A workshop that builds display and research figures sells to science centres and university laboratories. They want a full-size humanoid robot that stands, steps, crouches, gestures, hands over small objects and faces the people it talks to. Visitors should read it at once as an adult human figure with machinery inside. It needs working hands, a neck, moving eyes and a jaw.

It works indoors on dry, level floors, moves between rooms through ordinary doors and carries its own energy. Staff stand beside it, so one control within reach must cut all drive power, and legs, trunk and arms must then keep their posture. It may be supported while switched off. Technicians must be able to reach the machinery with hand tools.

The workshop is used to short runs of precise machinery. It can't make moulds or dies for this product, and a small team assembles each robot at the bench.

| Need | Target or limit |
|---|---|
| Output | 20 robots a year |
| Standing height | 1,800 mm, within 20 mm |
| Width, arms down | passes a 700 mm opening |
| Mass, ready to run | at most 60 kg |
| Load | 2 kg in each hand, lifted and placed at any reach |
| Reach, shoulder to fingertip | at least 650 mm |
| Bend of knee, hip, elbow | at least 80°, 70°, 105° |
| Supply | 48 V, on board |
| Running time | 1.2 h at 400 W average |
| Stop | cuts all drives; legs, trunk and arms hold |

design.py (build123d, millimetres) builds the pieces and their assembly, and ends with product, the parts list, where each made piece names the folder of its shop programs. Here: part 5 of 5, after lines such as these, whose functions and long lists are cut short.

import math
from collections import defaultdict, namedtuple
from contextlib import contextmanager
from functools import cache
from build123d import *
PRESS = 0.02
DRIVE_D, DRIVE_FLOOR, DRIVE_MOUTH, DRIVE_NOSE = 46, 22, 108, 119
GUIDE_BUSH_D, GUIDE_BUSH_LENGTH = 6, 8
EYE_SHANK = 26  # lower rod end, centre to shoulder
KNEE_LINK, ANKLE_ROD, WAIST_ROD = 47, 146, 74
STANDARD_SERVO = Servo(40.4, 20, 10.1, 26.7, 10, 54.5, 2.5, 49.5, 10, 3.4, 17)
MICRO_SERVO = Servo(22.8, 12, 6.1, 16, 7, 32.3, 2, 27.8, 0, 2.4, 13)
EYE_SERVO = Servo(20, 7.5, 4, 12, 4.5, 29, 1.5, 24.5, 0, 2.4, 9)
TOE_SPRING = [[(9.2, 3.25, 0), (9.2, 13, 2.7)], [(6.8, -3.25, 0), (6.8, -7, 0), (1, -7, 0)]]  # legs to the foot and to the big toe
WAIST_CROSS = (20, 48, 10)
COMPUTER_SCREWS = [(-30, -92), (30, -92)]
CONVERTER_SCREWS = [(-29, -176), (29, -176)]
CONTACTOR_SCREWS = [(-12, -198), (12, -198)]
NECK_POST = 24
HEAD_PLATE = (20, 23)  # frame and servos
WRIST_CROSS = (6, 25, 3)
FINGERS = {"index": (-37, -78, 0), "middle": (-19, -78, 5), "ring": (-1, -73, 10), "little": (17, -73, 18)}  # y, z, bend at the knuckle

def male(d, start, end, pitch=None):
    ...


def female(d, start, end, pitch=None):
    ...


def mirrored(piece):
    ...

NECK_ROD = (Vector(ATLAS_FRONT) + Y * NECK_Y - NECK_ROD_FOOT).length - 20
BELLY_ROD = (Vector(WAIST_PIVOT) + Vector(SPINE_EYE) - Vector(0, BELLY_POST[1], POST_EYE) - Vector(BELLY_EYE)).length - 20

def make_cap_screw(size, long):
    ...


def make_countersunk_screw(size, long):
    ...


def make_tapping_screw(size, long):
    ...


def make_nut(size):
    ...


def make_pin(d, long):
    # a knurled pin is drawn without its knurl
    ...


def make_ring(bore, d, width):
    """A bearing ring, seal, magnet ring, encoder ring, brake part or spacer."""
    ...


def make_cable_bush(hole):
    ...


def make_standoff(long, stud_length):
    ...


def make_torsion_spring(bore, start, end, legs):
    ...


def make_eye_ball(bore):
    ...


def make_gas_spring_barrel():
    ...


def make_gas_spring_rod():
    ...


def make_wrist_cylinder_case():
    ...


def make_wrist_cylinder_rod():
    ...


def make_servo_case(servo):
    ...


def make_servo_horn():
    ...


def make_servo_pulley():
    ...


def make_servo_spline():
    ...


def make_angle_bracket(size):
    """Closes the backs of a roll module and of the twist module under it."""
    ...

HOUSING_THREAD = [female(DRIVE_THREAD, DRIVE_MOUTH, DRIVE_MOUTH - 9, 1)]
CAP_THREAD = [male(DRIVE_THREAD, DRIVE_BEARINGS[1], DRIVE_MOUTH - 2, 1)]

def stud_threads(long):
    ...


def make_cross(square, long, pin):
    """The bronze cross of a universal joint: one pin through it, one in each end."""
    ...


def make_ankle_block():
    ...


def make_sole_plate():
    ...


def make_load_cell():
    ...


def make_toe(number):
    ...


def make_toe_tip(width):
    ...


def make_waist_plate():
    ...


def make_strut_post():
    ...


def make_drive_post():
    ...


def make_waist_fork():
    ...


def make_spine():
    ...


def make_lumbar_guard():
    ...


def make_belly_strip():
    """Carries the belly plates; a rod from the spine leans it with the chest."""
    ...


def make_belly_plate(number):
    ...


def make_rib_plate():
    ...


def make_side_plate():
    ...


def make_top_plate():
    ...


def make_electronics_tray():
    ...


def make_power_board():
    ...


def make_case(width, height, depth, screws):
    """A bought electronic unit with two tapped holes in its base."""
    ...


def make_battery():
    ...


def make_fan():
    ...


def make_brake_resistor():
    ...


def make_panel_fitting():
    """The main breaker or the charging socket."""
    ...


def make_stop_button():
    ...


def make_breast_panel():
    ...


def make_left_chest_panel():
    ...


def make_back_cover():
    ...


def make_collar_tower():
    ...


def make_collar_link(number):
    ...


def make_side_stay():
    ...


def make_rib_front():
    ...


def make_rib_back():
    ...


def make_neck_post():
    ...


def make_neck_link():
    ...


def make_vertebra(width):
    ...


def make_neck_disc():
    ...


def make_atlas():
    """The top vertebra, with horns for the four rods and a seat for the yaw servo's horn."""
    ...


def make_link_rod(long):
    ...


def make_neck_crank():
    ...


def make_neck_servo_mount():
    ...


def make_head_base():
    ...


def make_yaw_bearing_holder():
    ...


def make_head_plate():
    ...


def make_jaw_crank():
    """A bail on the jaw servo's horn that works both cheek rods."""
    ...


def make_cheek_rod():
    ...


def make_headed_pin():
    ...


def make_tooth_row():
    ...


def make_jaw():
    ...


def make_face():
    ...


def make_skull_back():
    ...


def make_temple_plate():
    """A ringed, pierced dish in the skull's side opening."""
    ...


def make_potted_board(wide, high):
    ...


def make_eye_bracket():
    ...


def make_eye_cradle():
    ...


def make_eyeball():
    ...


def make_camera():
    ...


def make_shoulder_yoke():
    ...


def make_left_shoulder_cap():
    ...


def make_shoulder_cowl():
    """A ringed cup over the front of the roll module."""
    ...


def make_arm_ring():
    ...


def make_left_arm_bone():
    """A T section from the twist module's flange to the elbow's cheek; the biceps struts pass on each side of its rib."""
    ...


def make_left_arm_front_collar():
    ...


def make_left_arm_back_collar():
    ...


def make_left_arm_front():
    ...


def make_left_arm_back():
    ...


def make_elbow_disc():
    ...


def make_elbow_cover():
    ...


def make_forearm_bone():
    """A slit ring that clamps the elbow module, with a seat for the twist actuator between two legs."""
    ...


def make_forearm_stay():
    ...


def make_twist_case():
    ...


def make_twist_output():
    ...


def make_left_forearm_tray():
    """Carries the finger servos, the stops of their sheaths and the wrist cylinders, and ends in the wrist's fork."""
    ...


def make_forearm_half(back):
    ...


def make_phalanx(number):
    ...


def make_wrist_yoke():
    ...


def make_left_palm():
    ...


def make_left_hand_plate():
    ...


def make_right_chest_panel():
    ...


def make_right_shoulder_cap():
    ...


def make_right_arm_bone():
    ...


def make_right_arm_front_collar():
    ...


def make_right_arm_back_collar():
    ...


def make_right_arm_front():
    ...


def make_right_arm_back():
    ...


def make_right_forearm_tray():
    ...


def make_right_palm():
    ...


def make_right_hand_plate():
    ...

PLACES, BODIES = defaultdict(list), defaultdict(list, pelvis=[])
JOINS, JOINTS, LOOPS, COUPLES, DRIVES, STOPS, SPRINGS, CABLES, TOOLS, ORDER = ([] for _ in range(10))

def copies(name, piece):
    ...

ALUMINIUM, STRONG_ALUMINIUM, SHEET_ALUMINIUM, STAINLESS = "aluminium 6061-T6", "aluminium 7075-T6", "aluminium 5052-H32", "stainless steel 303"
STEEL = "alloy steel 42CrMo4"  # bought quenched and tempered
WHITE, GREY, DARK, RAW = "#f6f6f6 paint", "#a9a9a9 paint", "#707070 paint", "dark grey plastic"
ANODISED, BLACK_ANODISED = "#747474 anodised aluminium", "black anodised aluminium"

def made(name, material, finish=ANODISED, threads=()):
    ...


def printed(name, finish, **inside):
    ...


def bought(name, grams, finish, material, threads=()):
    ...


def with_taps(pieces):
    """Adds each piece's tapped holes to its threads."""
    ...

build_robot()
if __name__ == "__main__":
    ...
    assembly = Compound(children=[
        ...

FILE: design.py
        *copies("Waist cross", make_cross(*WAIST_CROSS)),  # Waist cross
        *copies("Wrist cross", make_cross(*WRIST_CROSS)),  # Wrist cross
        *copies("Ankle block", make_ankle_block()),  # Ankle block
        *copies("Sole plate", make_sole_plate()),  # Sole plate
        *copies("Load cell", make_load_cell()),  # Load cell
        *copies("Toe 1", make_toe(1)),  # Toe 1
        *copies("Toe 2", make_toe(2)),  # Toe 2
        *copies("Toe 3", make_toe(3)),  # Toe 3
        *copies("Toe 4", make_toe(4)),  # Toe 4
        *copies("Toe 5", make_toe(5)),  # Toe 5
        *copies("Big toe tip", make_toe_tip(21)),  # Big toe tip
        *copies("Toe tip", make_toe_tip(15)),  # Toe tip
        *copies("Left toe spring", make_torsion_spring(5.6, 6, 10, TOE_SPRING)),  # Left toe spring
        *copies("Right toe spring", mirrored(make_torsion_spring(5.6, 6, 10, TOE_SPRING))),  # Right toe spring
        *copies("Waist plate", make_waist_plate()),  # Waist plate
        *copies("Strut post", make_strut_post()),  # Strut post
        *copies("Drive post", make_drive_post()),  # Drive post
        *copies("Waist fork", make_waist_fork()),  # Waist fork
        *copies("Spine", make_spine()),  # Spine
        *copies("Lumbar guard", make_lumbar_guard()),  # Lumbar guard
        *copies("Belly strip", make_belly_strip()),  # Belly strip
        *copies("Belly plate 1", make_belly_plate(1)),  # Belly plate 1
        *copies("Belly plate 2", make_belly_plate(2)),  # Belly plate 2
        *copies("Belly plate 3", make_belly_plate(3)),  # Belly plate 3
        *copies("Gas spring barrel", make_gas_spring_barrel()),  # Gas spring barrel
        *copies("Gas spring rod", make_gas_spring_rod()),  # Gas spring rod
        *copies("Gas spring ball", make_eye_ball(3)),  # Gas spring ball
        *copies("Rib plate", make_rib_plate()),  # Rib plate
        *copies("Side plate", make_side_plate()),  # Side plate
        *copies("Top plate", make_top_plate()),  # Top plate
        *copies("Electronics tray", make_electronics_tray()),  # Electronics tray
        *copies("Power board", make_power_board()),  # Power board
        *copies("Board standoff", make_standoff(8, 6)),  # Board standoff
        *copies("Head spacer", make_standoff(2 * HEAD_PLATE[0], 0)),  # Head spacer
        *copies("Computer", make_case(84, 72, 28, COMPUTER_SCREWS)),  # Computer
        *copies("Contactor", make_case(36, 26, 24, CONTACTOR_SCREWS)),  # Contactor
        *copies("DC converter", make_case(68, 36, 18, CONVERTER_SCREWS)),  # DC converter
        *copies("Battery", make_battery()),  # Battery
        *copies("Cable bush 12", make_cable_bush(12)),  # Cable bush 12
        *copies("Cable bush 10", make_cable_bush(10)),  # Cable bush 10
        *copies("Knurled pin 3x14", make_pin(3, 14)),  # Knurled pin 3x14
        *copies("Knurled pin 4x20", make_pin(4, 20)),  # Knurled pin 4x20
        *copies("Knurled pin 5x90", make_pin(5, 90)),  # Knurled pin 5x90
        *copies("Fan", make_fan()),  # Fan
        *copies("Left brake resistor", make_brake_resistor()),  # Left brake resistor
        *copies("Right brake resistor", mirrored(make_brake_resistor())),  # Right brake resistor
        *copies("Emergency stop button", make_stop_button()),  # Emergency stop button
        *copies("Main switch", make_panel_fitting()),  # Main switch
        *copies("Charging socket", make_panel_fitting()),  # Charging socket
        *copies("Panel nut", make_ring(16, 22, 4)),  # Panel nut
        *copies("Breast panel", make_breast_panel()),  # Breast panel
        *copies("Left chest panel", make_left_chest_panel()),  # Left chest panel
        *copies("Right chest panel", make_right_chest_panel()),  # Right chest panel
        *copies("Back cover", make_back_cover()),  # Back cover
        *copies("Rib shell front", make_rib_front()),  # Rib shell front
        *copies("Rib shell back", make_rib_back()),  # Rib shell back
        *copies("Collar tower", make_collar_tower()),  # Collar tower
        *copies("Collar link 1", make_collar_link(1)),  # Collar link 1
        *copies("Collar link 2", make_collar_link(2)),  # Collar link 2
        *copies("Side stay", make_side_stay()),  # Side stay
        *copies("Neck post", make_neck_post()),  # Neck post
        *copies("Neck link", make_neck_link()),  # Neck link
        *copies("Lower vertebra", make_vertebra(NECK_POST)),  # Lower vertebra
        *copies("Middle vertebra", make_vertebra(12)),  # Middle vertebra
        *copies("Atlas", make_atlas()),  # Atlas
        *copies("Neck disc", make_neck_disc()),  # Neck disc
        *copies("Neck rod", make_link_rod(NECK_ROD)),  # Neck rod
        *copies("Belly rod", make_link_rod(BELLY_ROD)),  # Belly rod
        *copies("Neck crank", make_neck_crank()),  # Neck crank
        *copies("Neck servo mount", make_neck_servo_mount()),  # Neck servo mount
        *copies("Neck servo case", make_servo_case(STANDARD_SERVO)),  # Neck servo case
        *copies("Neck servo output", make_servo_horn()),  # Neck servo output
        *copies("Jaw servo case", make_servo_case(STANDARD_SERVO)),  # Jaw servo case
        *copies("Jaw servo output", make_servo_horn()),  # Jaw servo output
        *copies("Finger servo case", make_servo_case(MICRO_SERVO)),  # Finger servo case
        *copies("Finger servo output", make_servo_pulley()),  # Finger servo output
        *copies("Eye servo case", make_servo_case(EYE_SERVO)),  # Eye servo case
        *copies("Eye servo output", make_servo_spline()),  # Eye servo output
        *copies("Yaw bearing holder", make_yaw_bearing_holder()),  # Yaw bearing holder
        *copies("Head base", make_head_base()),  # Head base
        *copies("Head plate", make_head_plate()),  # Head plate
        *copies("Jaw crank", make_jaw_crank()),  # Jaw crank
        *copies("Cheek rod", make_cheek_rod()),  # Cheek rod
        *copies("Headed pin", make_headed_pin()),  # Headed pin
        *copies("Tooth row", make_tooth_row()),  # Tooth row
        *copies("Jaw", make_jaw()),  # Jaw
        *copies("Face", make_face()),  # Face
        *copies("Skull back", make_skull_back()),  # Skull back
        *copies("Eye bracket", make_eye_bracket()),  # Eye bracket
        *copies("Eye cradle", make_eye_cradle()),  # Eye cradle
        *copies("Eyeball", make_eyeball()),  # Eyeball
        *copies("Temple plate", make_temple_plate()),  # Temple plate
        *copies("Servo controller", make_potted_board(14, 40)),  # Servo controller
        *copies("Load cell amplifier", make_potted_board(20, 24)),  # Load cell amplifier
        *copies("Camera", make_camera()),  # Camera
        *copies("Shoulder yoke", make_shoulder_yoke()),  # Shoulder yoke
        *copies("Shoulder bracket", make_angle_bracket(17)),  # Shoulder bracket
        *copies("Left shoulder cap", make_left_shoulder_cap()),  # Left shoulder cap
        *copies("Right shoulder cap", make_right_shoulder_cap()),  # Right shoulder cap
        *copies("Shoulder cowl", make_shoulder_cowl()),  # Shoulder cowl
        *copies("Arm ring", make_arm_ring()),  # Arm ring
        *copies("Left arm front collar", make_left_arm_front_collar()),  # Left arm front collar
        *copies("Right arm front collar", make_right_arm_front_collar()),  # Right arm front collar
        *copies("Left arm back collar", make_left_arm_back_collar()),  # Left arm back collar
        *copies("Right arm back collar", make_right_arm_back_collar()),  # Right arm back collar
        *copies("Left arm bone", make_left_arm_bone()),  # Left arm bone
        *copies("Right arm bone", make_right_arm_bone()),  # Right arm bone
        *copies("Left arm front", make_left_arm_front()),  # Left arm front
        *copies("Right arm front", make_right_arm_front()),  # Right arm front
        *copies("Left arm back", make_left_arm_back()),  # Left arm back
        *copies("Right arm back", make_right_arm_back()),  # Right arm back
        *copies("Elbow disc", make_elbow_disc()),  # Elbow disc
        *copies("Elbow cover", make_elbow_cover()),  # Elbow cover
        *copies("Forearm bone", make_forearm_bone()),  # Forearm bone
        *copies("Forearm stay", make_forearm_stay()),  # Forearm stay
        *copies("Twist actuator case", make_twist_case()),  # Twist actuator case
        *copies("Twist actuator output", make_twist_output()),  # Twist actuator output
        *copies("Left forearm tray", make_left_forearm_tray()),  # Left forearm tray
        *copies("Right forearm tray", make_right_forearm_tray()),  # Right forearm tray
        *copies("Forearm front", make_forearm_half(False)),  # Forearm front
        *copies("Forearm back", make_forearm_half(True)),  # Forearm back
        *copies("Wrist yoke", make_wrist_yoke()),  # Wrist yoke
        *copies("Wrist cylinder barrel", make_wrist_cylinder_case()),  # Wrist cylinder barrel
        *copies("Wrist cylinder rod", make_wrist_cylinder_rod()),  # Wrist cylinder rod
        *copies("Wrist cylinder ball", make_eye_ball(2)),  # Wrist cylinder ball
        *copies("Left palm", make_left_palm()),  # Left palm
        *copies("Right palm", make_right_palm()),  # Right palm
        *copies("Left hand plate", make_left_hand_plate()),  # Left hand plate
        *copies("Right hand plate", make_right_hand_plate()),  # Right hand plate
        *copies("Finger proximal phalanx", make_phalanx(1)),  # Finger proximal phalanx
        *copies("Finger middle phalanx", make_phalanx(2)),  # Finger middle phalanx
        *copies("Finger distal phalanx", make_phalanx(3)),  # Finger distal phalanx
        *copies("Thumb proximal phalanx", make_phalanx(1)),  # Thumb proximal phalanx
        *copies("Thumb distal phalanx", make_phalanx(3)),  # Thumb distal phalanx
        *copies("Cap screw M2x6", make_cap_screw(2, 6)),  # Cap screw M2x6
        *copies("Cap screw M2x16", make_cap_screw(2, 16)),  # Cap screw M2x16
        *copies("Cap screw M3x6", make_cap_screw(3, 6)),  # Cap screw M3x6
        *copies("Cap screw M3x8", make_cap_screw(3, 8)),  # Cap screw M3x8
        *copies("Cap screw M3x12", make_cap_screw(3, 12)),  # Cap screw M3x12
        *copies("Cap screw M3x16", make_cap_screw(3, 16)),  # Cap screw M3x16
        *copies("Cap screw M3x20", make_cap_screw(3, 20)),  # Cap screw M3x20

        *copies("Cap screw M3x25", make_cap_screw(3, 25)),  # Cap screw M3x25
        *copies("Cap screw M3x35", make_cap_screw(3, 35)),  # Cap screw M3x35
        *copies("Cap screw M3x40", make_cap_screw(3, 40)),  # Cap screw M3x40
        *copies("Cap screw M4x12", make_cap_screw(4, 12)),  # Cap screw M4x12
        *copies("Cap screw M4x16", make_cap_screw(4, 16)),  # Cap screw M4x16
        *copies("Cap screw M4x20", make_cap_screw(4, 20)),  # Cap screw M4x20
        *copies("Cap screw M4x25", make_cap_screw(4, 25)),  # Cap screw M4x25
        *copies("Cap screw M5x12", make_cap_screw(5, 12)),  # Cap screw M5x12
        *copies("Cap screw M5x16", make_cap_screw(5, 16)),  # Cap screw M5x16
        *copies("Cap screw M5x25", make_cap_screw(5, 25)),  # Cap screw M5x25
        *copies("Cap screw M5x30", make_cap_screw(5, 30)),  # Cap screw M5x30
        *copies("Cap screw M5x35", make_cap_screw(5, 35)),  # Cap screw M5x35
        *copies("Cap screw M5x70", make_cap_screw(5, 70)),  # Cap screw M5x70
        *copies("Cap screw M5x80", make_cap_screw(5, 80)),  # Cap screw M5x80
        *copies("Cap screw M6x12", make_cap_screw(6, 12)),  # Cap screw M6x12
        *copies("Cap screw M6x16", make_cap_screw(6, 16)),  # Cap screw M6x16
        *copies("Cap screw M6x20", make_cap_screw(6, 20)),  # Cap screw M6x20
        *copies("Countersunk screw M3x8", make_countersunk_screw(3, 8)),  # Countersunk screw M3x8
        *copies("Countersunk screw M3x12", make_countersunk_screw(3, 12)),  # Countersunk screw M3x12
        *copies("Countersunk screw M4x12", make_countersunk_screw(4, 12)),  # Countersunk screw M4x12
        *copies("Countersunk screw M4x16", make_countersunk_screw(4, 16)),  # Countersunk screw M4x16
        *copies("Countersunk screw M5x12", make_countersunk_screw(5, 12)),  # Countersunk screw M5x12
        *copies("Countersunk screw M5x16", make_countersunk_screw(5, 16)),  # Countersunk screw M5x16
        *copies("Dowel pin 3x10", make_pin(3, 10)),  # Dowel pin 3x10
        *copies("Dowel pin 3x50", make_pin(3, 50)),  # Dowel pin 3x50
        *copies("Dowel pin 4x24", make_pin(4, 24)),  # Dowel pin 4x24
        *copies("Dowel pin 6x18", make_pin(6, 18)),  # Dowel pin 6x18
        *copies("Dowel pin 6x20", make_pin(6, 20)),  # Dowel pin 6x20
        *copies("Dowel pin 6x22", make_pin(6, 22)),  # Dowel pin 6x22
        *copies("Dowel pin 10x20", make_pin(10, 20)),  # Dowel pin 10x20
        *copies("Dowel pin 10x45", make_pin(10, 45)),  # Dowel pin 10x45
        *copies("Hardened dowel pin 3x8", make_pin(3, 8)),  # Hardened dowel pin 3x8
        *copies("Lock nut M3", make_nut(3)),  # Lock nut M3
        *copies("Lock nut M5", make_nut(5)),  # Lock nut M5
        *copies("Nut M2", make_nut(2)),  # Nut M2
        *copies("Tapping screw 2.2x6.5", make_tapping_screw(2.2, 6.5)),  # Tapping screw 2.2x6.5
        *copies("Tapping screw 2.9x9.5", make_tapping_screw(2.9, 9.5)),  # Tapping screw 2.9x9.5
        *copies("Tapping screw 2.9x13", make_tapping_screw(2.9, 13)),  # Tapping screw 2.9x13
        *copies("Tapping screw 2.9x16", make_tapping_screw(2.9, 16)),  # Tapping screw 2.9x16
        *copies("Tapping screw 2.9x19", make_tapping_screw(2.9, 19)),  # Tapping screw 2.9x19
    ])

    product = {
        "name": "Full-size humanoid robot",
        "yearly": 20,
        "pieces": with_taps({
            "Pelvis deck": made("Pelvis deck", STEEL, DARK),
            "Hip web": made("Hip web", STEEL, DARK),
            "Module housing 25": made("Module housing 25", ALUMINIUM),
            "Rotor shaft 25": made("Rotor shaft 25", STAINLESS, "bright steel"),
            "Bearing plate 25": made("Bearing plate 25", ALUMINIUM),
            "Cable tube 25": made("Cable tube 25", "stainless steel 304", "bright steel"),
            "Crossed roller outer ring 25": bought("bolted crossed roller bearing 9 x 85 x 10, for strain wave size 25", 215, "grey steel", "steel"),
            "Crossed roller inner ring 25": bought("bolted crossed roller bearing 9 x 85 x 10, for strain wave size 25", 205, "grey steel", "steel"),
            "Lip seal 25": bought("lip seal 60 x 64 x 2, NBR", 1, "black rubber", "rubber NBR"),
            "Circular spline 25": bought("strain wave reducer, short cup component set 25, 80 to 1", 75, "bright steel", "steel"),
            "Flexspline 25": bought("strain wave reducer, short cup component set 25, 80 to 1", 35, "bright steel", "steel"),
            "Wave generator 25": bought("strain wave reducer, short cup component set 25, 80 to 1", 75, "bright steel", "steel"),
            "Stator 25": bought("frameless torque motor 70 x 10, bore 40, 0.75 N m, 48 V, with thermistor", 135, "copper", "steel"),
            "Rotor 25": bought("frameless torque motor 70 x 10, bore 40, 0.75 N m, 48 V, with thermistor", 55, "bright steel", "steel"),
            "Module housing 20": made("Module housing 20", ALUMINIUM),
            "Rotor shaft 20": made("Rotor shaft 20", STAINLESS, "bright steel"),
            "Bearing plate 20": made("Bearing plate 20", ALUMINIUM),
            "Cable tube 20": made("Cable tube 20", "stainless steel 304", "bright steel"),
            "Crossed roller outer ring 20": bought("bolted crossed roller bearing 9 x 70 x 10, for strain wave size 20", 125, "grey steel", "steel"),
            "Crossed roller inner ring 20": bought("bolted crossed roller bearing 9 x 70 x 10, for strain wave size 20", 140, "grey steel", "steel"),
            "Lip seal 20": bought("lip seal 50 x 54 x 2, NBR", 1, "black rubber", "rubber NBR"),
            "Circular spline 20": bought("strain wave reducer, short cup component set 20, 100 to 1", 55, "bright steel", "steel"),
            "Flexspline 20": bought("strain wave reducer, short cup component set 20, 100 to 1", 22, "bright steel", "steel"),
            "Wave generator 20": bought("strain wave reducer, short cup component set 20, 100 to 1", 48, "bright steel", "steel"),
            "Stator 20": bought("frameless torque motor 60 x 10, bore 33, 0.5 N m, 48 V, with thermistor", 100, "copper", "steel"),
            "Rotor 20": bought("frameless torque motor 60 x 10, bore 33, 0.5 N m, 48 V, with thermistor", 45, "bright steel", "steel"),
            "Module housing 17": made("Module housing 17", ALUMINIUM),
            "Rotor shaft 17": made("Rotor shaft 17", STAINLESS, "bright steel"),
            "Bearing plate 17": made("Bearing plate 17", ALUMINIUM),
            "Cable tube 17": made("Cable tube 17", "stainless steel 304", "bright steel"),
            "Crossed roller outer ring 17": bought("bolted crossed roller bearing 9 x 60 x 10, for strain wave size 17", 95, "grey steel", "steel"),
            "Crossed roller inner ring 17": bought("bolted crossed roller bearing 9 x 60 x 10, for strain wave size 17", 100, "grey steel", "steel"),
            "Lip seal 17": bought("lip seal 42 x 46 x 2, NBR", 1, "black rubber", "rubber NBR"),
            "Circular spline 17": bought("strain wave reducer, short cup component set 17, 100 to 1", 42, "bright steel", "steel"),
            "Flexspline 17": bought("strain wave reducer, short cup component set 17, 100 to 1", 15, "bright steel", "steel"),
            "Wave generator 17": bought("strain wave reducer, short cup component set 17, 100 to 1", 33, "bright steel", "steel"),
            "Stator 17": bought("frameless torque motor 50 x 10, bore 26, 0.31 N m, 48 V, with thermistor", 74, "copper", "steel"),
            "Rotor 17": bought("frameless torque motor 50 x 10, bore 26, 0.31 N m, 48 V, with thermistor", 34, "bright steel", "steel"),
            "Bearing 6701 outer ring": bought("ball bearing 6701, 12 x 18 x 4", 2.0, "bright steel", "steel"),
            "Bearing 6701 inner ring": bought("ball bearing 6701, 12 x 18 x 4", 1.0, "bright steel", "steel"),
            "Bearing 7804 outer ring": bought("angular contact ball bearing 71804, 20 x 32 x 7", 11.7, "bright steel", "steel"),
            "Bearing 7804 inner ring": bought("angular contact ball bearing 71804, 20 x 32 x 7", 6.3, "bright steel", "steel"),
            "Bearing 7805 outer ring": bought("angular contact ball bearing 71805, 25 x 37 x 7", 14.3, "bright steel", "steel"),
            "Bearing 7805 inner ring": bought("angular contact ball bearing 71805, 25 x 37 x 7", 7.7, "bright steel", "steel"),
            "Bearing 6705 outer ring": bought("ball bearing 6705, 25 x 32 x 4", 4.5, "bright steel", "steel"),
            "Bearing 6705 inner ring": bought("ball bearing 6705, 25 x 32 x 4", 2.4, "bright steel", "steel"),
            "Bearing NKI12 outer ring": bought("needle roller bearing NKI 12/20, 12 x 24 x 20", 25.4, "bright steel", "steel"),
            "Bearing NKI12 inner ring": bought("needle roller bearing NKI 12/20, 12 x 24 x 20", 13.6, "bright steel", "steel"),
            "Joint brake disc": bought("slim spring-applied brake 0.5 N m, 24 V, 34 x 7", 7, "bright steel", "steel"),
            "Joint brake coil": bought("slim spring-applied brake 0.5 N m, 24 V, 34 x 7", 19, "blackened steel", "steel"),
            "Motor encoder ring": bought("magnetic encoder ring 12 x 26, absolute", 3, "blackened steel", "steel"),
            "Output encoder ring": bought("magnetic encoder ring 9 x 26, absolute", 3, "blackened steel", "steel"),
            "Joint driver board": bought("round servo driver 48 V 20 A, CAN, two encoder readers, brake output", 14, "green plastic", "FR4"),
            "Inertial sensor": bought("inertial sensor, 9 axes, CAN, 48 V", 12, BLACK_ANODISED, "aluminium"),
            "Pelvis front": printed("Pelvis front", WHITE),
            "Pelvis back": printed("Pelvis back", WHITE),
            "Left hip yoke": made("Left hip yoke", STEEL, DARK),
            "Right hip yoke": made("Right hip yoke", STEEL, DARK),
            "Left hip band": printed("Left hip band", DARK),
            "Right hip band": printed("Right hip band", DARK),
            "Hip bracket": made("Hip bracket", STEEL, DARK),
            "Thigh cap": made("Thigh cap", STEEL, DARK),
            "Thigh bone": made("Thigh bone", STEEL, DARK),
            "Left thigh front": printed("Left thigh front", WHITE),
            "Right thigh front": printed("Right thigh front", WHITE),
            "Left thigh back": printed("Left thigh back", WHITE),
            "Right thigh back": printed("Right thigh back", WHITE),
            "Left shin front": printed("Left shin front", DARK),
            "Right shin front": printed("Right shin front", DARK),
            "Left shin back": printed("Left shin back", DARK),
            "Right shin back": printed("Right shin back", DARK),
            "Left foot": printed("Left foot", WHITE),
            "Right foot": printed("Right foot", WHITE),
            "Shin bone": made("Shin bone", STRONG_ALUMINIUM),
            "Knee axle": made("Knee axle", STEEL, "blackened steel"),
            "Knee spacer": made("Knee spacer", "phosphor bronze", "phosphor bronze"),
            "Calf spacer": made("Calf spacer", STEEL, "blackened steel"),
            "Waist spacer": made("Waist spacer", STEEL, "blackened steel"),
            "Knee pin bush": bought("wrapped PTFE-lined plain bush 6 x 8 x 8", 1.2, "bright steel", "steel"),
            "Knee disc": printed("Knee disc", DARK),
            "Knee cap": printed("Knee cap", DARK),
            "Drive housing": made("Drive housing", ALUMINIUM, threads=HOUSING_THREAD),
            "Drive cap": made("Drive cap", ALUMINIUM, threads=CAP_THREAD),
            "Drive rotor sleeve": made("Drive rotor sleeve", STAINLESS, "bright steel"),
            "Drive stator": bought("frameless torque motor 40 x 30, bore 22, 0.37 N m, 48 V, with thermistor", 135, "copper", "steel"),
            "Drive rotor": bought("frameless torque motor 40 x 30, bore 22, 0.37 N m, 48 V, with thermistor", 50, "bright steel", "steel"),
            "Drive brake disc": bought("slim spring-applied brake 0.4 N m, 24 V, 29 x 9", 5, "bright steel", "steel"),
            "Drive brake coil": bought("slim spring-applied brake 0.4 N m, 24 V, 29 x 9", 23, "blackened steel", "steel"),
            "Drive encoder ring": bought("magnetic encoder ring 14 x 22, absolute multiturn", 2.5, "blackened steel", "steel"),
            "Screw driver board": bought("potted servo driver 48 V 15 A, CAN, encoder reader, brake output", 6, "green plastic", "epoxy"),
            "Ball screw": bought("ball screw and nut 10 x 2, 94 long, ends drilled and tapped", 45, "bright steel", "steel"),
            "Ball nut": bought("ball screw and nut 10 x 2, 94 long, ends drilled and tapped", 33, "bright steel", "steel"),
            "Guide bar": made("Guide bar", "spring steel", "bright steel"),
            "Guide bush": made("Guide bush", "phosphor bronze", "phosphor bronze"),
            "Guide foot": made("Guide foot", STRONG_ALUMINIUM, "aluminium"),
            "Upper rod end": bought("wide-angle rod end M6, male, bore 5", 10, "bright steel", "steel", threads=[male(6, 14, DRIVE_FLOOR - 0.5)]),
            "Upper rod end ball": bought("wide-angle rod end M6, male, bore 5", 9, "bright steel", "steel"),
            "Lower rod end": bought("wide-angle rod end M5, female, bore 5", 9, "bright steel", "steel", threads=[female(5, EYE_SHANK, 15)]),
            "Lower rod end ball": bought("wide-angle rod end M5, female, bore 5", 9, "bright steel", "steel"),
            "Small rod end": bought("wide-angle rod end M3, male, bore 3", 2.5, "bright steel", "steel", threads=[male(3, 10, 16)]),
            "Small rod end ball": bought("wide-angle rod end M3, male, bore 3", 2.5, "bright steel", "steel"),
            "Knee link": made("Knee link", STRONG_ALUMINIUM),
            "Ankle rod": made("Ankle rod", STEEL, "zinc steel", threads=stud_threads(ANKLE_ROD)),
            "Waist rod": made("Waist rod", "steel C45", "blackened steel", threads=stud_threads(WAIST_ROD)),
            "Ankle cross": made("Ankle cross", "phosphor bronze", "phosphor bronze"),
            "Waist cross": made("Waist cross", "phosphor bronze", "phosphor bronze"),
            "Wrist cross": made("Wrist cross", "phosphor bronze", "phosphor bronze"),
            "Ankle block": made("Ankle block", STEEL, DARK),
            "Sole plate": made("Sole plate", STEEL, DARK),
            "Load cell": bought("button load cell 1 kN, M4 stud, rubber pad", 11, "black rubber", "steel", threads=[male(4, 0, 5.5)]),
            "Toe 1": printed("Toe 1", DARK),
            "Toe 2": printed("Toe 2", DARK),
            "Toe 3": printed("Toe 3", DARK),
            "Toe 4": printed("Toe 4", DARK),
            "Toe 5": printed("Toe 5", DARK),
            "Big toe tip": printed("Big toe tip", WHITE),
            "Toe tip": printed("Toe tip", WHITE),
            "Left toe spring": bought("torsion spring 0.8 x 7.4, 5 coils, wound 20 degrees past its seats, left-hand", 0.5, "bright steel", "spring steel"),
            "Right toe spring": bought("torsion spring 0.8 x 7.4, 5 coils, wound 20 degrees past its seats, right-hand", 0.5, "bright steel", "spring steel"),
            "Waist plate": made("Waist plate", ALUMINIUM, WHITE),
            "Strut post": made("Strut post", ALUMINIUM),
            "Drive post": made("Drive post", STEEL, DARK),
            "Waist fork": made("Waist fork", STEEL, DARK),
            "Spine": made("Spine", STEEL, DARK),
            "Lumbar guard": printed("Lumbar guard", WHITE),
            "Belly strip": printed("Belly strip", DARK),
            "Belly plate 1": printed("Belly plate 1", DARK),
            "Belly plate 2": printed("Belly plate 2", DARK),
            "Belly plate 3": printed("Belly plate 3", DARK),
            "Gas spring barrel": bought("gas spring 4/10, stroke 88, 15 N, with rod ends", 24, "#484848 paint", "steel"),
            "Gas spring rod": bought("gas spring 4/10, stroke 88, 15 N, with rod ends", 12, "bright steel", "steel"),
            "Gas spring ball": bought("gas spring 4/10, stroke 88, 15 N, with rod ends", 2.5, "grey steel", "steel"),
            "Rib plate": made("Rib plate", ALUMINIUM),
            "Side plate": made("Side plate", ALUMINIUM),
            "Top plate": made("Top plate", ALUMINIUM),
            "Electronics tray": made("Electronics tray", SHEET_ALUMINIUM),
            "Power board": made("Power board", "FR4", "green plastic"),
            "Board standoff": bought("hexagon standoff M3 x 8, male and female", 1.5, "brass", "brass", threads=[male(3, 0, -6)]),
            "Head spacer": bought("hexagon standoff M3 x 40, female", 3, "aluminium", "aluminium"),
            "Computer": bought("embedded computer 12 V 25 W with heat sink, 2 CAN ports, radio stop receiver", 260, "black plastic", "aluminium"),
            "Contactor": bought("DC contactor 60 V 60 A with precharge stage, coil 24 V", 70, "black plastic", "PBT"),
            "DC converter": bought("DC converter 48 V to 24 V, 12 V and 7.4 V, 200 W, with enable input", 110, "aluminium", "aluminium"),
            "Battery": bought("lithium-ion battery 48 V 12 Ah, with protection board, thermistor, 60 A fuse, fused 10 A outlet and charging port", 3500, "dark grey plastic", "ABS"),
            "Cable bush 12": bought("rubber cable bush for a 12 hole, 6 long", 0.3, "black rubber", "rubber NBR"),
            "Cable bush 10": bought("rubber cable bush for a 10 hole, 6 long", 0.2, "black rubber", "rubber NBR"),
            "Knurled pin 3x14": bought("knurled pin for plastics 3 x 14, straight knurl at one end", 0.8, "bright steel", "steel"),
            "Knurled pin 4x20": bought("knurled pin for plastics 4 x 20, straight knurl at one end", 2, "bright steel", "steel"),
            "Knurled pin 5x90": bought("knurled pin for plastics 5 x 90, straight knurl all along", 14, "bright steel", "steel"),
            "Fan": bought("fan 50 x 10, 24 V 1.5 W", 18, "black plastic", "PBT"),
            "Left brake resistor": bought("brake resistor 10 ohm 100 W, left-hand feet", 90, "grey steel", "steel"),
            "Right brake resistor": bought("brake resistor 10 ohm 100 W, right-hand feet", 90, "grey steel", "steel"),
            "Emergency stop button": bought("emergency stop button 16 mm, latching, normally closed, 24 V 3 A", 22, "#c0281e plastic", "PA6", threads=[male(16, 0, -15, 1)]),
            "Main switch": bought("push-push switch and circuit breaker 16 mm, 65 V DC 6 A", 20, "black plastic", "PA6", threads=[male(16, 0, -15, 1)]),
            "Charging socket": bought("keyed panel socket 16 mm, 2 poles, touch-proof, 60 V 5 A", 14, "black plastic", "PA6", threads=[male(16, 0, -15, 1)]),
            "Panel nut": bought("panel nut M16 x 1", 1, "black plastic", "PA6", threads=[female(16, 0, 4, 1)]),
            "Breast panel": printed("Breast panel", WHITE),
            "Left chest panel": printed("Left chest panel", WHITE, inside=RAW),
            "Right chest panel": printed("Right chest panel", WHITE, inside=RAW),
            "Back cover": printed("Back cover", WHITE, inside=RAW),
            "Rib shell front": printed("Rib shell front", WHITE),
            "Rib shell back": printed("Rib shell back", WHITE),
            "Collar tower": printed("Collar tower", WHITE),
            "Collar link 1": printed("Collar link 1", DARK),
            "Collar link 2": printed("Collar link 2", DARK),
            "Side stay": printed("Side stay", DARK),
            "Neck post": made("Neck post", ALUMINIUM, BLACK_ANODISED),
            "Neck link": made("Neck link", ALUMINIUM, BLACK_ANODISED),
            "Lower vertebra": printed("Lower vertebra", DARK),
            "Middle vertebra": printed("Middle vertebra", DARK),
            "Atlas": printed("Atlas", DARK),
            "Neck disc": made("Neck disc", "silicone", "black rubber"),
            "Neck rod": made("Neck rod", ALUMINIUM),
            "Belly rod": made("Belly rod", ALUMINIUM),
            "Neck crank": made("Neck crank", ALUMINIUM),
            "Neck servo mount": printed("Neck servo mount", RAW),
            "Neck servo case": bought("hobby servo standard 65 g, digital, ball bearings, magnetic encoder, 7.4 V, 3.2 N m", 62, "black plastic", "PA6"),
            "Neck servo output": bought("hobby servo standard 65 g, digital, ball bearings, magnetic encoder, 7.4 V, 3.2 N m", 4, "aluminium", "aluminium"),
            "Jaw servo case": bought("hobby servo standard 55 g, metal gears, potentiometer, 7.4 V, 1 N m", 52, "black plastic", "PA6"),
            "Jaw servo output": bought("hobby servo standard 55 g, metal gears, potentiometer, 7.4 V, 1 N m", 4, "aluminium", "aluminium"),
            "Finger servo case": bought("hobby servo micro 20 g, steel gears, potentiometer, 7.4 V, 0.9 N m, 270 degrees, with tendon pulley", 19, "black plastic", "aluminium"),
            "Finger servo output": bought("hobby servo micro 20 g, steel gears, potentiometer, 7.4 V, 0.9 N m, 270 degrees, with tendon pulley", 2, "aluminium", "aluminium"),
            "Eye servo case": bought("hobby servo sub-micro 6 g, metal gears, potentiometer, 7.4 V, 0.18 N m", 5.5, "black plastic", "aluminium"),
            "Eye servo output": bought("hobby servo sub-micro 6 g, metal gears, potentiometer, 7.4 V, 0.18 N m", 0.7, "bright steel", "steel"),
            "Yaw bearing holder": printed("Yaw bearing holder", RAW),
            "Head base": printed("Head base", DARK),
            "Head plate": made("Head plate", SHEET_ALUMINIUM),
            "Jaw crank": printed("Jaw crank", RAW),
            "Cheek rod": printed("Cheek rod", DARK),
            "Headed pin": bought("round head grooved pin ISO 8746 3 x 12", 0.9, "bright steel", "steel"),
            "Tooth row": printed("Tooth row", GREY),
            "Jaw": printed("Jaw", GREY),
            "Face": printed("Face", GREY),
            "Skull back": printed("Skull back", GREY),
            "Eye bracket": printed("Eye bracket", RAW),
            "Eye cradle": printed("Eye cradle", RAW),
            "Eyeball": printed("Eyeball", "#303034 paint"),
            "Temple plate": printed("Temple plate", RAW),
            "Servo controller": bought("potted controller, CAN, 48 V in, 8 servo outputs 7.4 V and 24 V, 2 camera ports", 7, "black plastic", "epoxy"),
            "Load cell amplifier": bought("potted load cell amplifier, 4 bridges, CAN, 48 V", 6, "black plastic", "epoxy"),
            "Camera": bought("camera module 8 x 12, USB, 5 V", 1.5, "black plastic", "aluminium"),
            "Shoulder yoke": made("Shoulder yoke", STRONG_ALUMINIUM),
            "Shoulder bracket": made("Shoulder bracket", STRONG_ALUMINIUM),
            "Left shoulder cap": printed("Left shoulder cap", GREY),
            "Right shoulder cap": printed("Right shoulder cap", GREY),
            "Shoulder cowl": printed("Shoulder cowl", GREY),
            "Arm ring": printed("Arm ring", GREY),
            "Left arm front collar": printed("Left arm front collar", DARK),
            "Right arm front collar": printed("Right arm front collar", DARK),
            "Left arm back collar": printed("Left arm back collar", DARK),
            "Right arm back collar": printed("Right arm back collar", DARK),
            "Left arm bone": made("Left arm bone", STRONG_ALUMINIUM),
            "Right arm bone": made("Right arm bone", STRONG_ALUMINIUM),
            "Left arm front": printed("Left arm front", WHITE),
            "Right arm front": printed("Right arm front", WHITE),
            "Left arm back": printed("Left arm back", WHITE, inside=RAW),
            "Right arm back": printed("Right arm back", WHITE, inside=RAW),
            "Elbow disc": printed("Elbow disc", DARK),
            "Elbow cover": printed("Elbow cover", DARK),
            "Forearm bone": made("Forearm bone", STRONG_ALUMINIUM),
            "Forearm stay": made("Forearm stay", SHEET_ALUMINIUM),
            "Twist actuator case": bought("planetary servo actuator 28 x 32 x 60, 200 to 1, 48 V, 8 N m peak, spring-applied brake 0.05 N m on the motor, absolute encoder, CAN", 170, ANODISED, "aluminium"),
            "Twist actuator output": bought("planetary servo actuator 28 x 32 x 60, 200 to 1, 48 V, 8 N m peak, spring-applied brake 0.05 N m on the motor, absolute encoder, CAN", 30, "bright steel", "steel"),
            "Left forearm tray": made("Left forearm tray", STRONG_ALUMINIUM),
            "Right forearm tray": made("Right forearm tray", STRONG_ALUMINIUM),
            "Forearm front": printed("Forearm front", DARK),
            "Forearm back": printed("Forearm back", DARK),
            "Wrist yoke": made("Wrist yoke", STEEL, DARK),
            "Wrist cylinder barrel": bought("miniature electric cylinder 12, stroke 24, 24 V, 200 N, 300 N peak, with encoder and rod ends", 24, ANODISED, "steel"),
            "Wrist cylinder rod": bought("miniature electric cylinder 12, stroke 24, 24 V, 200 N, 300 N peak, with encoder and rod ends", 3.5, "bright steel", "steel"),
            "Wrist cylinder ball": bought("miniature electric cylinder 12, stroke 24, 24 V, 200 N, 300 N peak, with encoder and rod ends", 0.8, "bright steel", "steel"),
            "Left palm": printed("Left palm", WHITE),
            "Right palm": printed("Right palm", WHITE),
            "Left hand plate": printed("Left hand plate", GREY),
            "Right hand plate": printed("Right hand plate", GREY),
            "Finger proximal phalanx": printed("Finger proximal phalanx", WHITE),
            "Finger middle phalanx": printed("Finger middle phalanx", WHITE),
            "Finger distal phalanx": printed("Finger distal phalanx", DARK),
            "Thumb proximal phalanx": printed("Finger proximal phalanx", WHITE),
            "Thumb distal phalanx": printed("Finger distal phalanx", DARK),
            "Cap screw M2x6": {"bought": "ISO4762 M2x6"},
            "Cap screw M2x16": {"bought": "ISO4762 M2x16"},
            "Cap screw M3x6": {"bought": "ISO4762 M3x6"},
            "Cap screw M3x8": {"bought": "ISO4762 M3x8"},
            "Cap screw M3x12": {"bought": "ISO4762 M3x12"},
            "Cap screw M3x16": {"bought": "ISO4762 M3x16"},
            "Cap screw M3x20": {"bought": "ISO4762 M3x20"},
            "Cap screw M3x25": {"bought": "ISO4762 M3x25"},
            "Cap screw M3x35": {"bought": "ISO4762 M3x35"},
            "Cap screw M3x40": {"bought": "ISO4762 M3x40"},
            "Cap screw M4x12": {"bought": "ISO4762 M4x12"},
            "Cap screw M4x16": {"bought": "ISO4762 M4x16"},
            "Cap screw M4x20": {"bought": "ISO4762 M4x20"},
            "Cap screw M4x25": {"bought": "ISO4762 M4x25"},
            "Cap screw M5x12": {"bought": "ISO4762 M5x12"},
            "Cap screw M5x16": {"bought": "ISO4762 M5x16"},
            "Cap screw M5x25": {"bought": "ISO4762 M5x25"},
            "Cap screw M5x30": {"bought": "ISO4762 M5x30"},
            "Cap screw M5x35": {"bought": "ISO4762 M5x35"},
            "Cap screw M5x70": {"bought": "ISO4762 M5x70"},
            "Cap screw M5x80": {"bought": "ISO4762 M5x80"},
            "Cap screw M6x12": {"bought": "ISO4762 M6x12"},
            "Cap screw M6x16": {"bought": "ISO4762 M6x16"},
            "Cap screw M6x20": {"bought": "ISO4762 M6x20"},
            "Countersunk screw M3x8": {"bought": "ISO10642 M3x8"},
            "Countersunk screw M3x12": {"bought": "ISO10642 M3x12"},
            "Countersunk screw M4x12": {"bought": "ISO10642 M4x12"},
            "Countersunk screw M4x16": {"bought": "ISO10642 M4x16"},
            "Countersunk screw M5x12": {"bought": "ISO10642 M5x12"},
            "Countersunk screw M5x16": {"bought": "ISO10642 M5x16"},
            "Dowel pin 3x10": {"bought": "ISO2338 3x10"},
            "Dowel pin 3x50": {"bought": "ISO2338 3x50"},
            "Dowel pin 4x24": {"bought": "ISO2338 4x24"},
            "Dowel pin 6x18": {"bought": "ISO2338 6x18"},
            "Dowel pin 6x20": {"bought": "ISO2338 6x20"},
            "Dowel pin 6x22": {"bought": "ISO2338 6x22"},
            "Dowel pin 10x20": {"bought": "ISO2338 10x20"},
            "Dowel pin 10x45": {"bought": "ISO2338 10x45"},
            "Hardened dowel pin 3x8": bought("hardened dowel pin 3 m6 x 8, steel, ISO 8734", 0.44, "ground steel", "hardened steel, 60 HRC"),
            "Lock nut M3": {"bought": "ISO10511 M3"},
            "Lock nut M5": {"bought": "ISO7040 M5"},
            "Nut M2": {"bought": "ISO4032 M2"},
            "Tapping screw 2.2x6.5": {"bought": "TAPPING 2.2x6.5"},
            "Tapping screw 2.9x9.5": {"bought": "TAPPING 2.9x9.5"},
            "Tapping screw 2.9x13": {"bought": "TAPPING 2.9x13"},
            "Tapping screw 2.9x16": {"bought": "TAPPING 2.9x16"},
            "Tapping screw 2.9x19": {"bought": "TAPPING 2.9x19"},
        }),
        "bodies": dict(BODIES),
        # Glue on a metal seat is retaining compound, elsewhere epoxy. Threads in metal get threadlocker unless they have a lock nut.
        # Lip seals and cable bushes are drawn as squeezed in their seats
        "joins": JOINS,
        # Cranks, pulleys, cheek rods, the belly hinge and the outer finger joints don't turn all round: their rods and tendons limit them; no range
        "joints": JOINTS,
        "stops": STOPS,
        "loops": LOOPS,
        "couples": COUPLES,
        "springs": SPRINGS,
        # Knee, ankle, waist tilt, neck, wrist and jaw are pushed by rods, whose levers change with the angle, and two axes on one pair of rods share its force.
        # Their figures are for one axis alone in the standing pose
        "drives": DRIVES,
        "tools": TOOLS,
        "balances": True,  # without power the brakes hold legs, waist, shoulders, elbows and forearm twist, but it tips at about 2 degrees: it is parked sitting or in a sling
        # 48 V, 60 A peak: battery, its fuse, contactor, power board. From there fused branches, each with its CAN pair:
        #   each leg, 20 A: trunk to the pelvis, then from driver to driver through hip pitch, roll and yaw, knee and both calf drives to the load cell amplifier;
        #     the right trunk also feeds the waist yaw driver and the inertial sensor
        #   each arm, 10 A: shoulder pitch, roll, twist, elbow, twist actuator, and the servo controller for five finger servos and two wrist cylinders;
        #     the left shoulder also feeds the head's servo controller (yaw, jaw, three eye servos, two cameras)
        #   each waist drive, 15 A; each brake resistor, 5 A, on the board's chopper
        #   Every driver reads its own encoders and thermistor and releases its own brake.
        # DC converter, on the battery's 10 A outlet through the main switch; the charging socket goes to the battery's own port:
        #   24 V, 2 A: fans, and the contactor's coil in series with the stop button, which so cuts every drive and lets the brakes close
        #   12 V, 3 A: computer, with a data cable to the head
        #   7.4 V, 8 A: the two neck crank servos, through the board; this rail's enable input hangs on the contactor's coil, so the stop button cuts it too
        "cables": CABLES,
        "order": ORDER,
        "tolerances": {"Guide bush": {"general": "ISO 2768-mK", "features": [{"at": [(GUIDE_BUSH_D + PRESS) / 2, 0, GUIDE_BUSH_LENGTH / 2], "size": "js7"}]}},
        "show": [
            {"move": {"waist yaw": 15, "waist pitch": 8, "neck pitch": 15, "head yaw": 25, "left shoulder pitch": 70, "left shoulder roll": 15, "left elbow": 25, "left forearm twist": 40,
                      "right shoulder roll": 12, "right elbow": 20, "waist roll": 3, "neck roll": 5}, "seconds": 2},
            {"move": {"waist yaw": 0, "waist pitch": 0, "neck pitch": 0, "head yaw": 0, "left shoulder pitch": 20, "left elbow": 85, "left arm twist": 20, "left wrist flexion": 15, "left wrist deviation": 6, "left thumb knuckle": 10,
                      **{f"left {digit} knuckle": 45 for digit in FINGERS}, "right hip pitch": 50, "right hip roll": 4, "right hip yaw": 8, "right knee": 70, "right ankle pitch": 15,
                      "right ankle roll": 5, "waist roll": 0, "neck roll": 0}, "seconds": 2},
            {"move": {"right hip pitch": 0, "right hip roll": 0, "right hip yaw": 0, "right knee": 0, "right ankle pitch": 0, "right ankle roll": 0,
                      "right shoulder pitch": 45, "right elbow": 50, "jaw": 12, "eye tilt": 8}, "seconds": 2},
        ],
        "spec": {"grams": 52000, "volts": 48, "watts": 400, "run_hours": 1.2},
    }
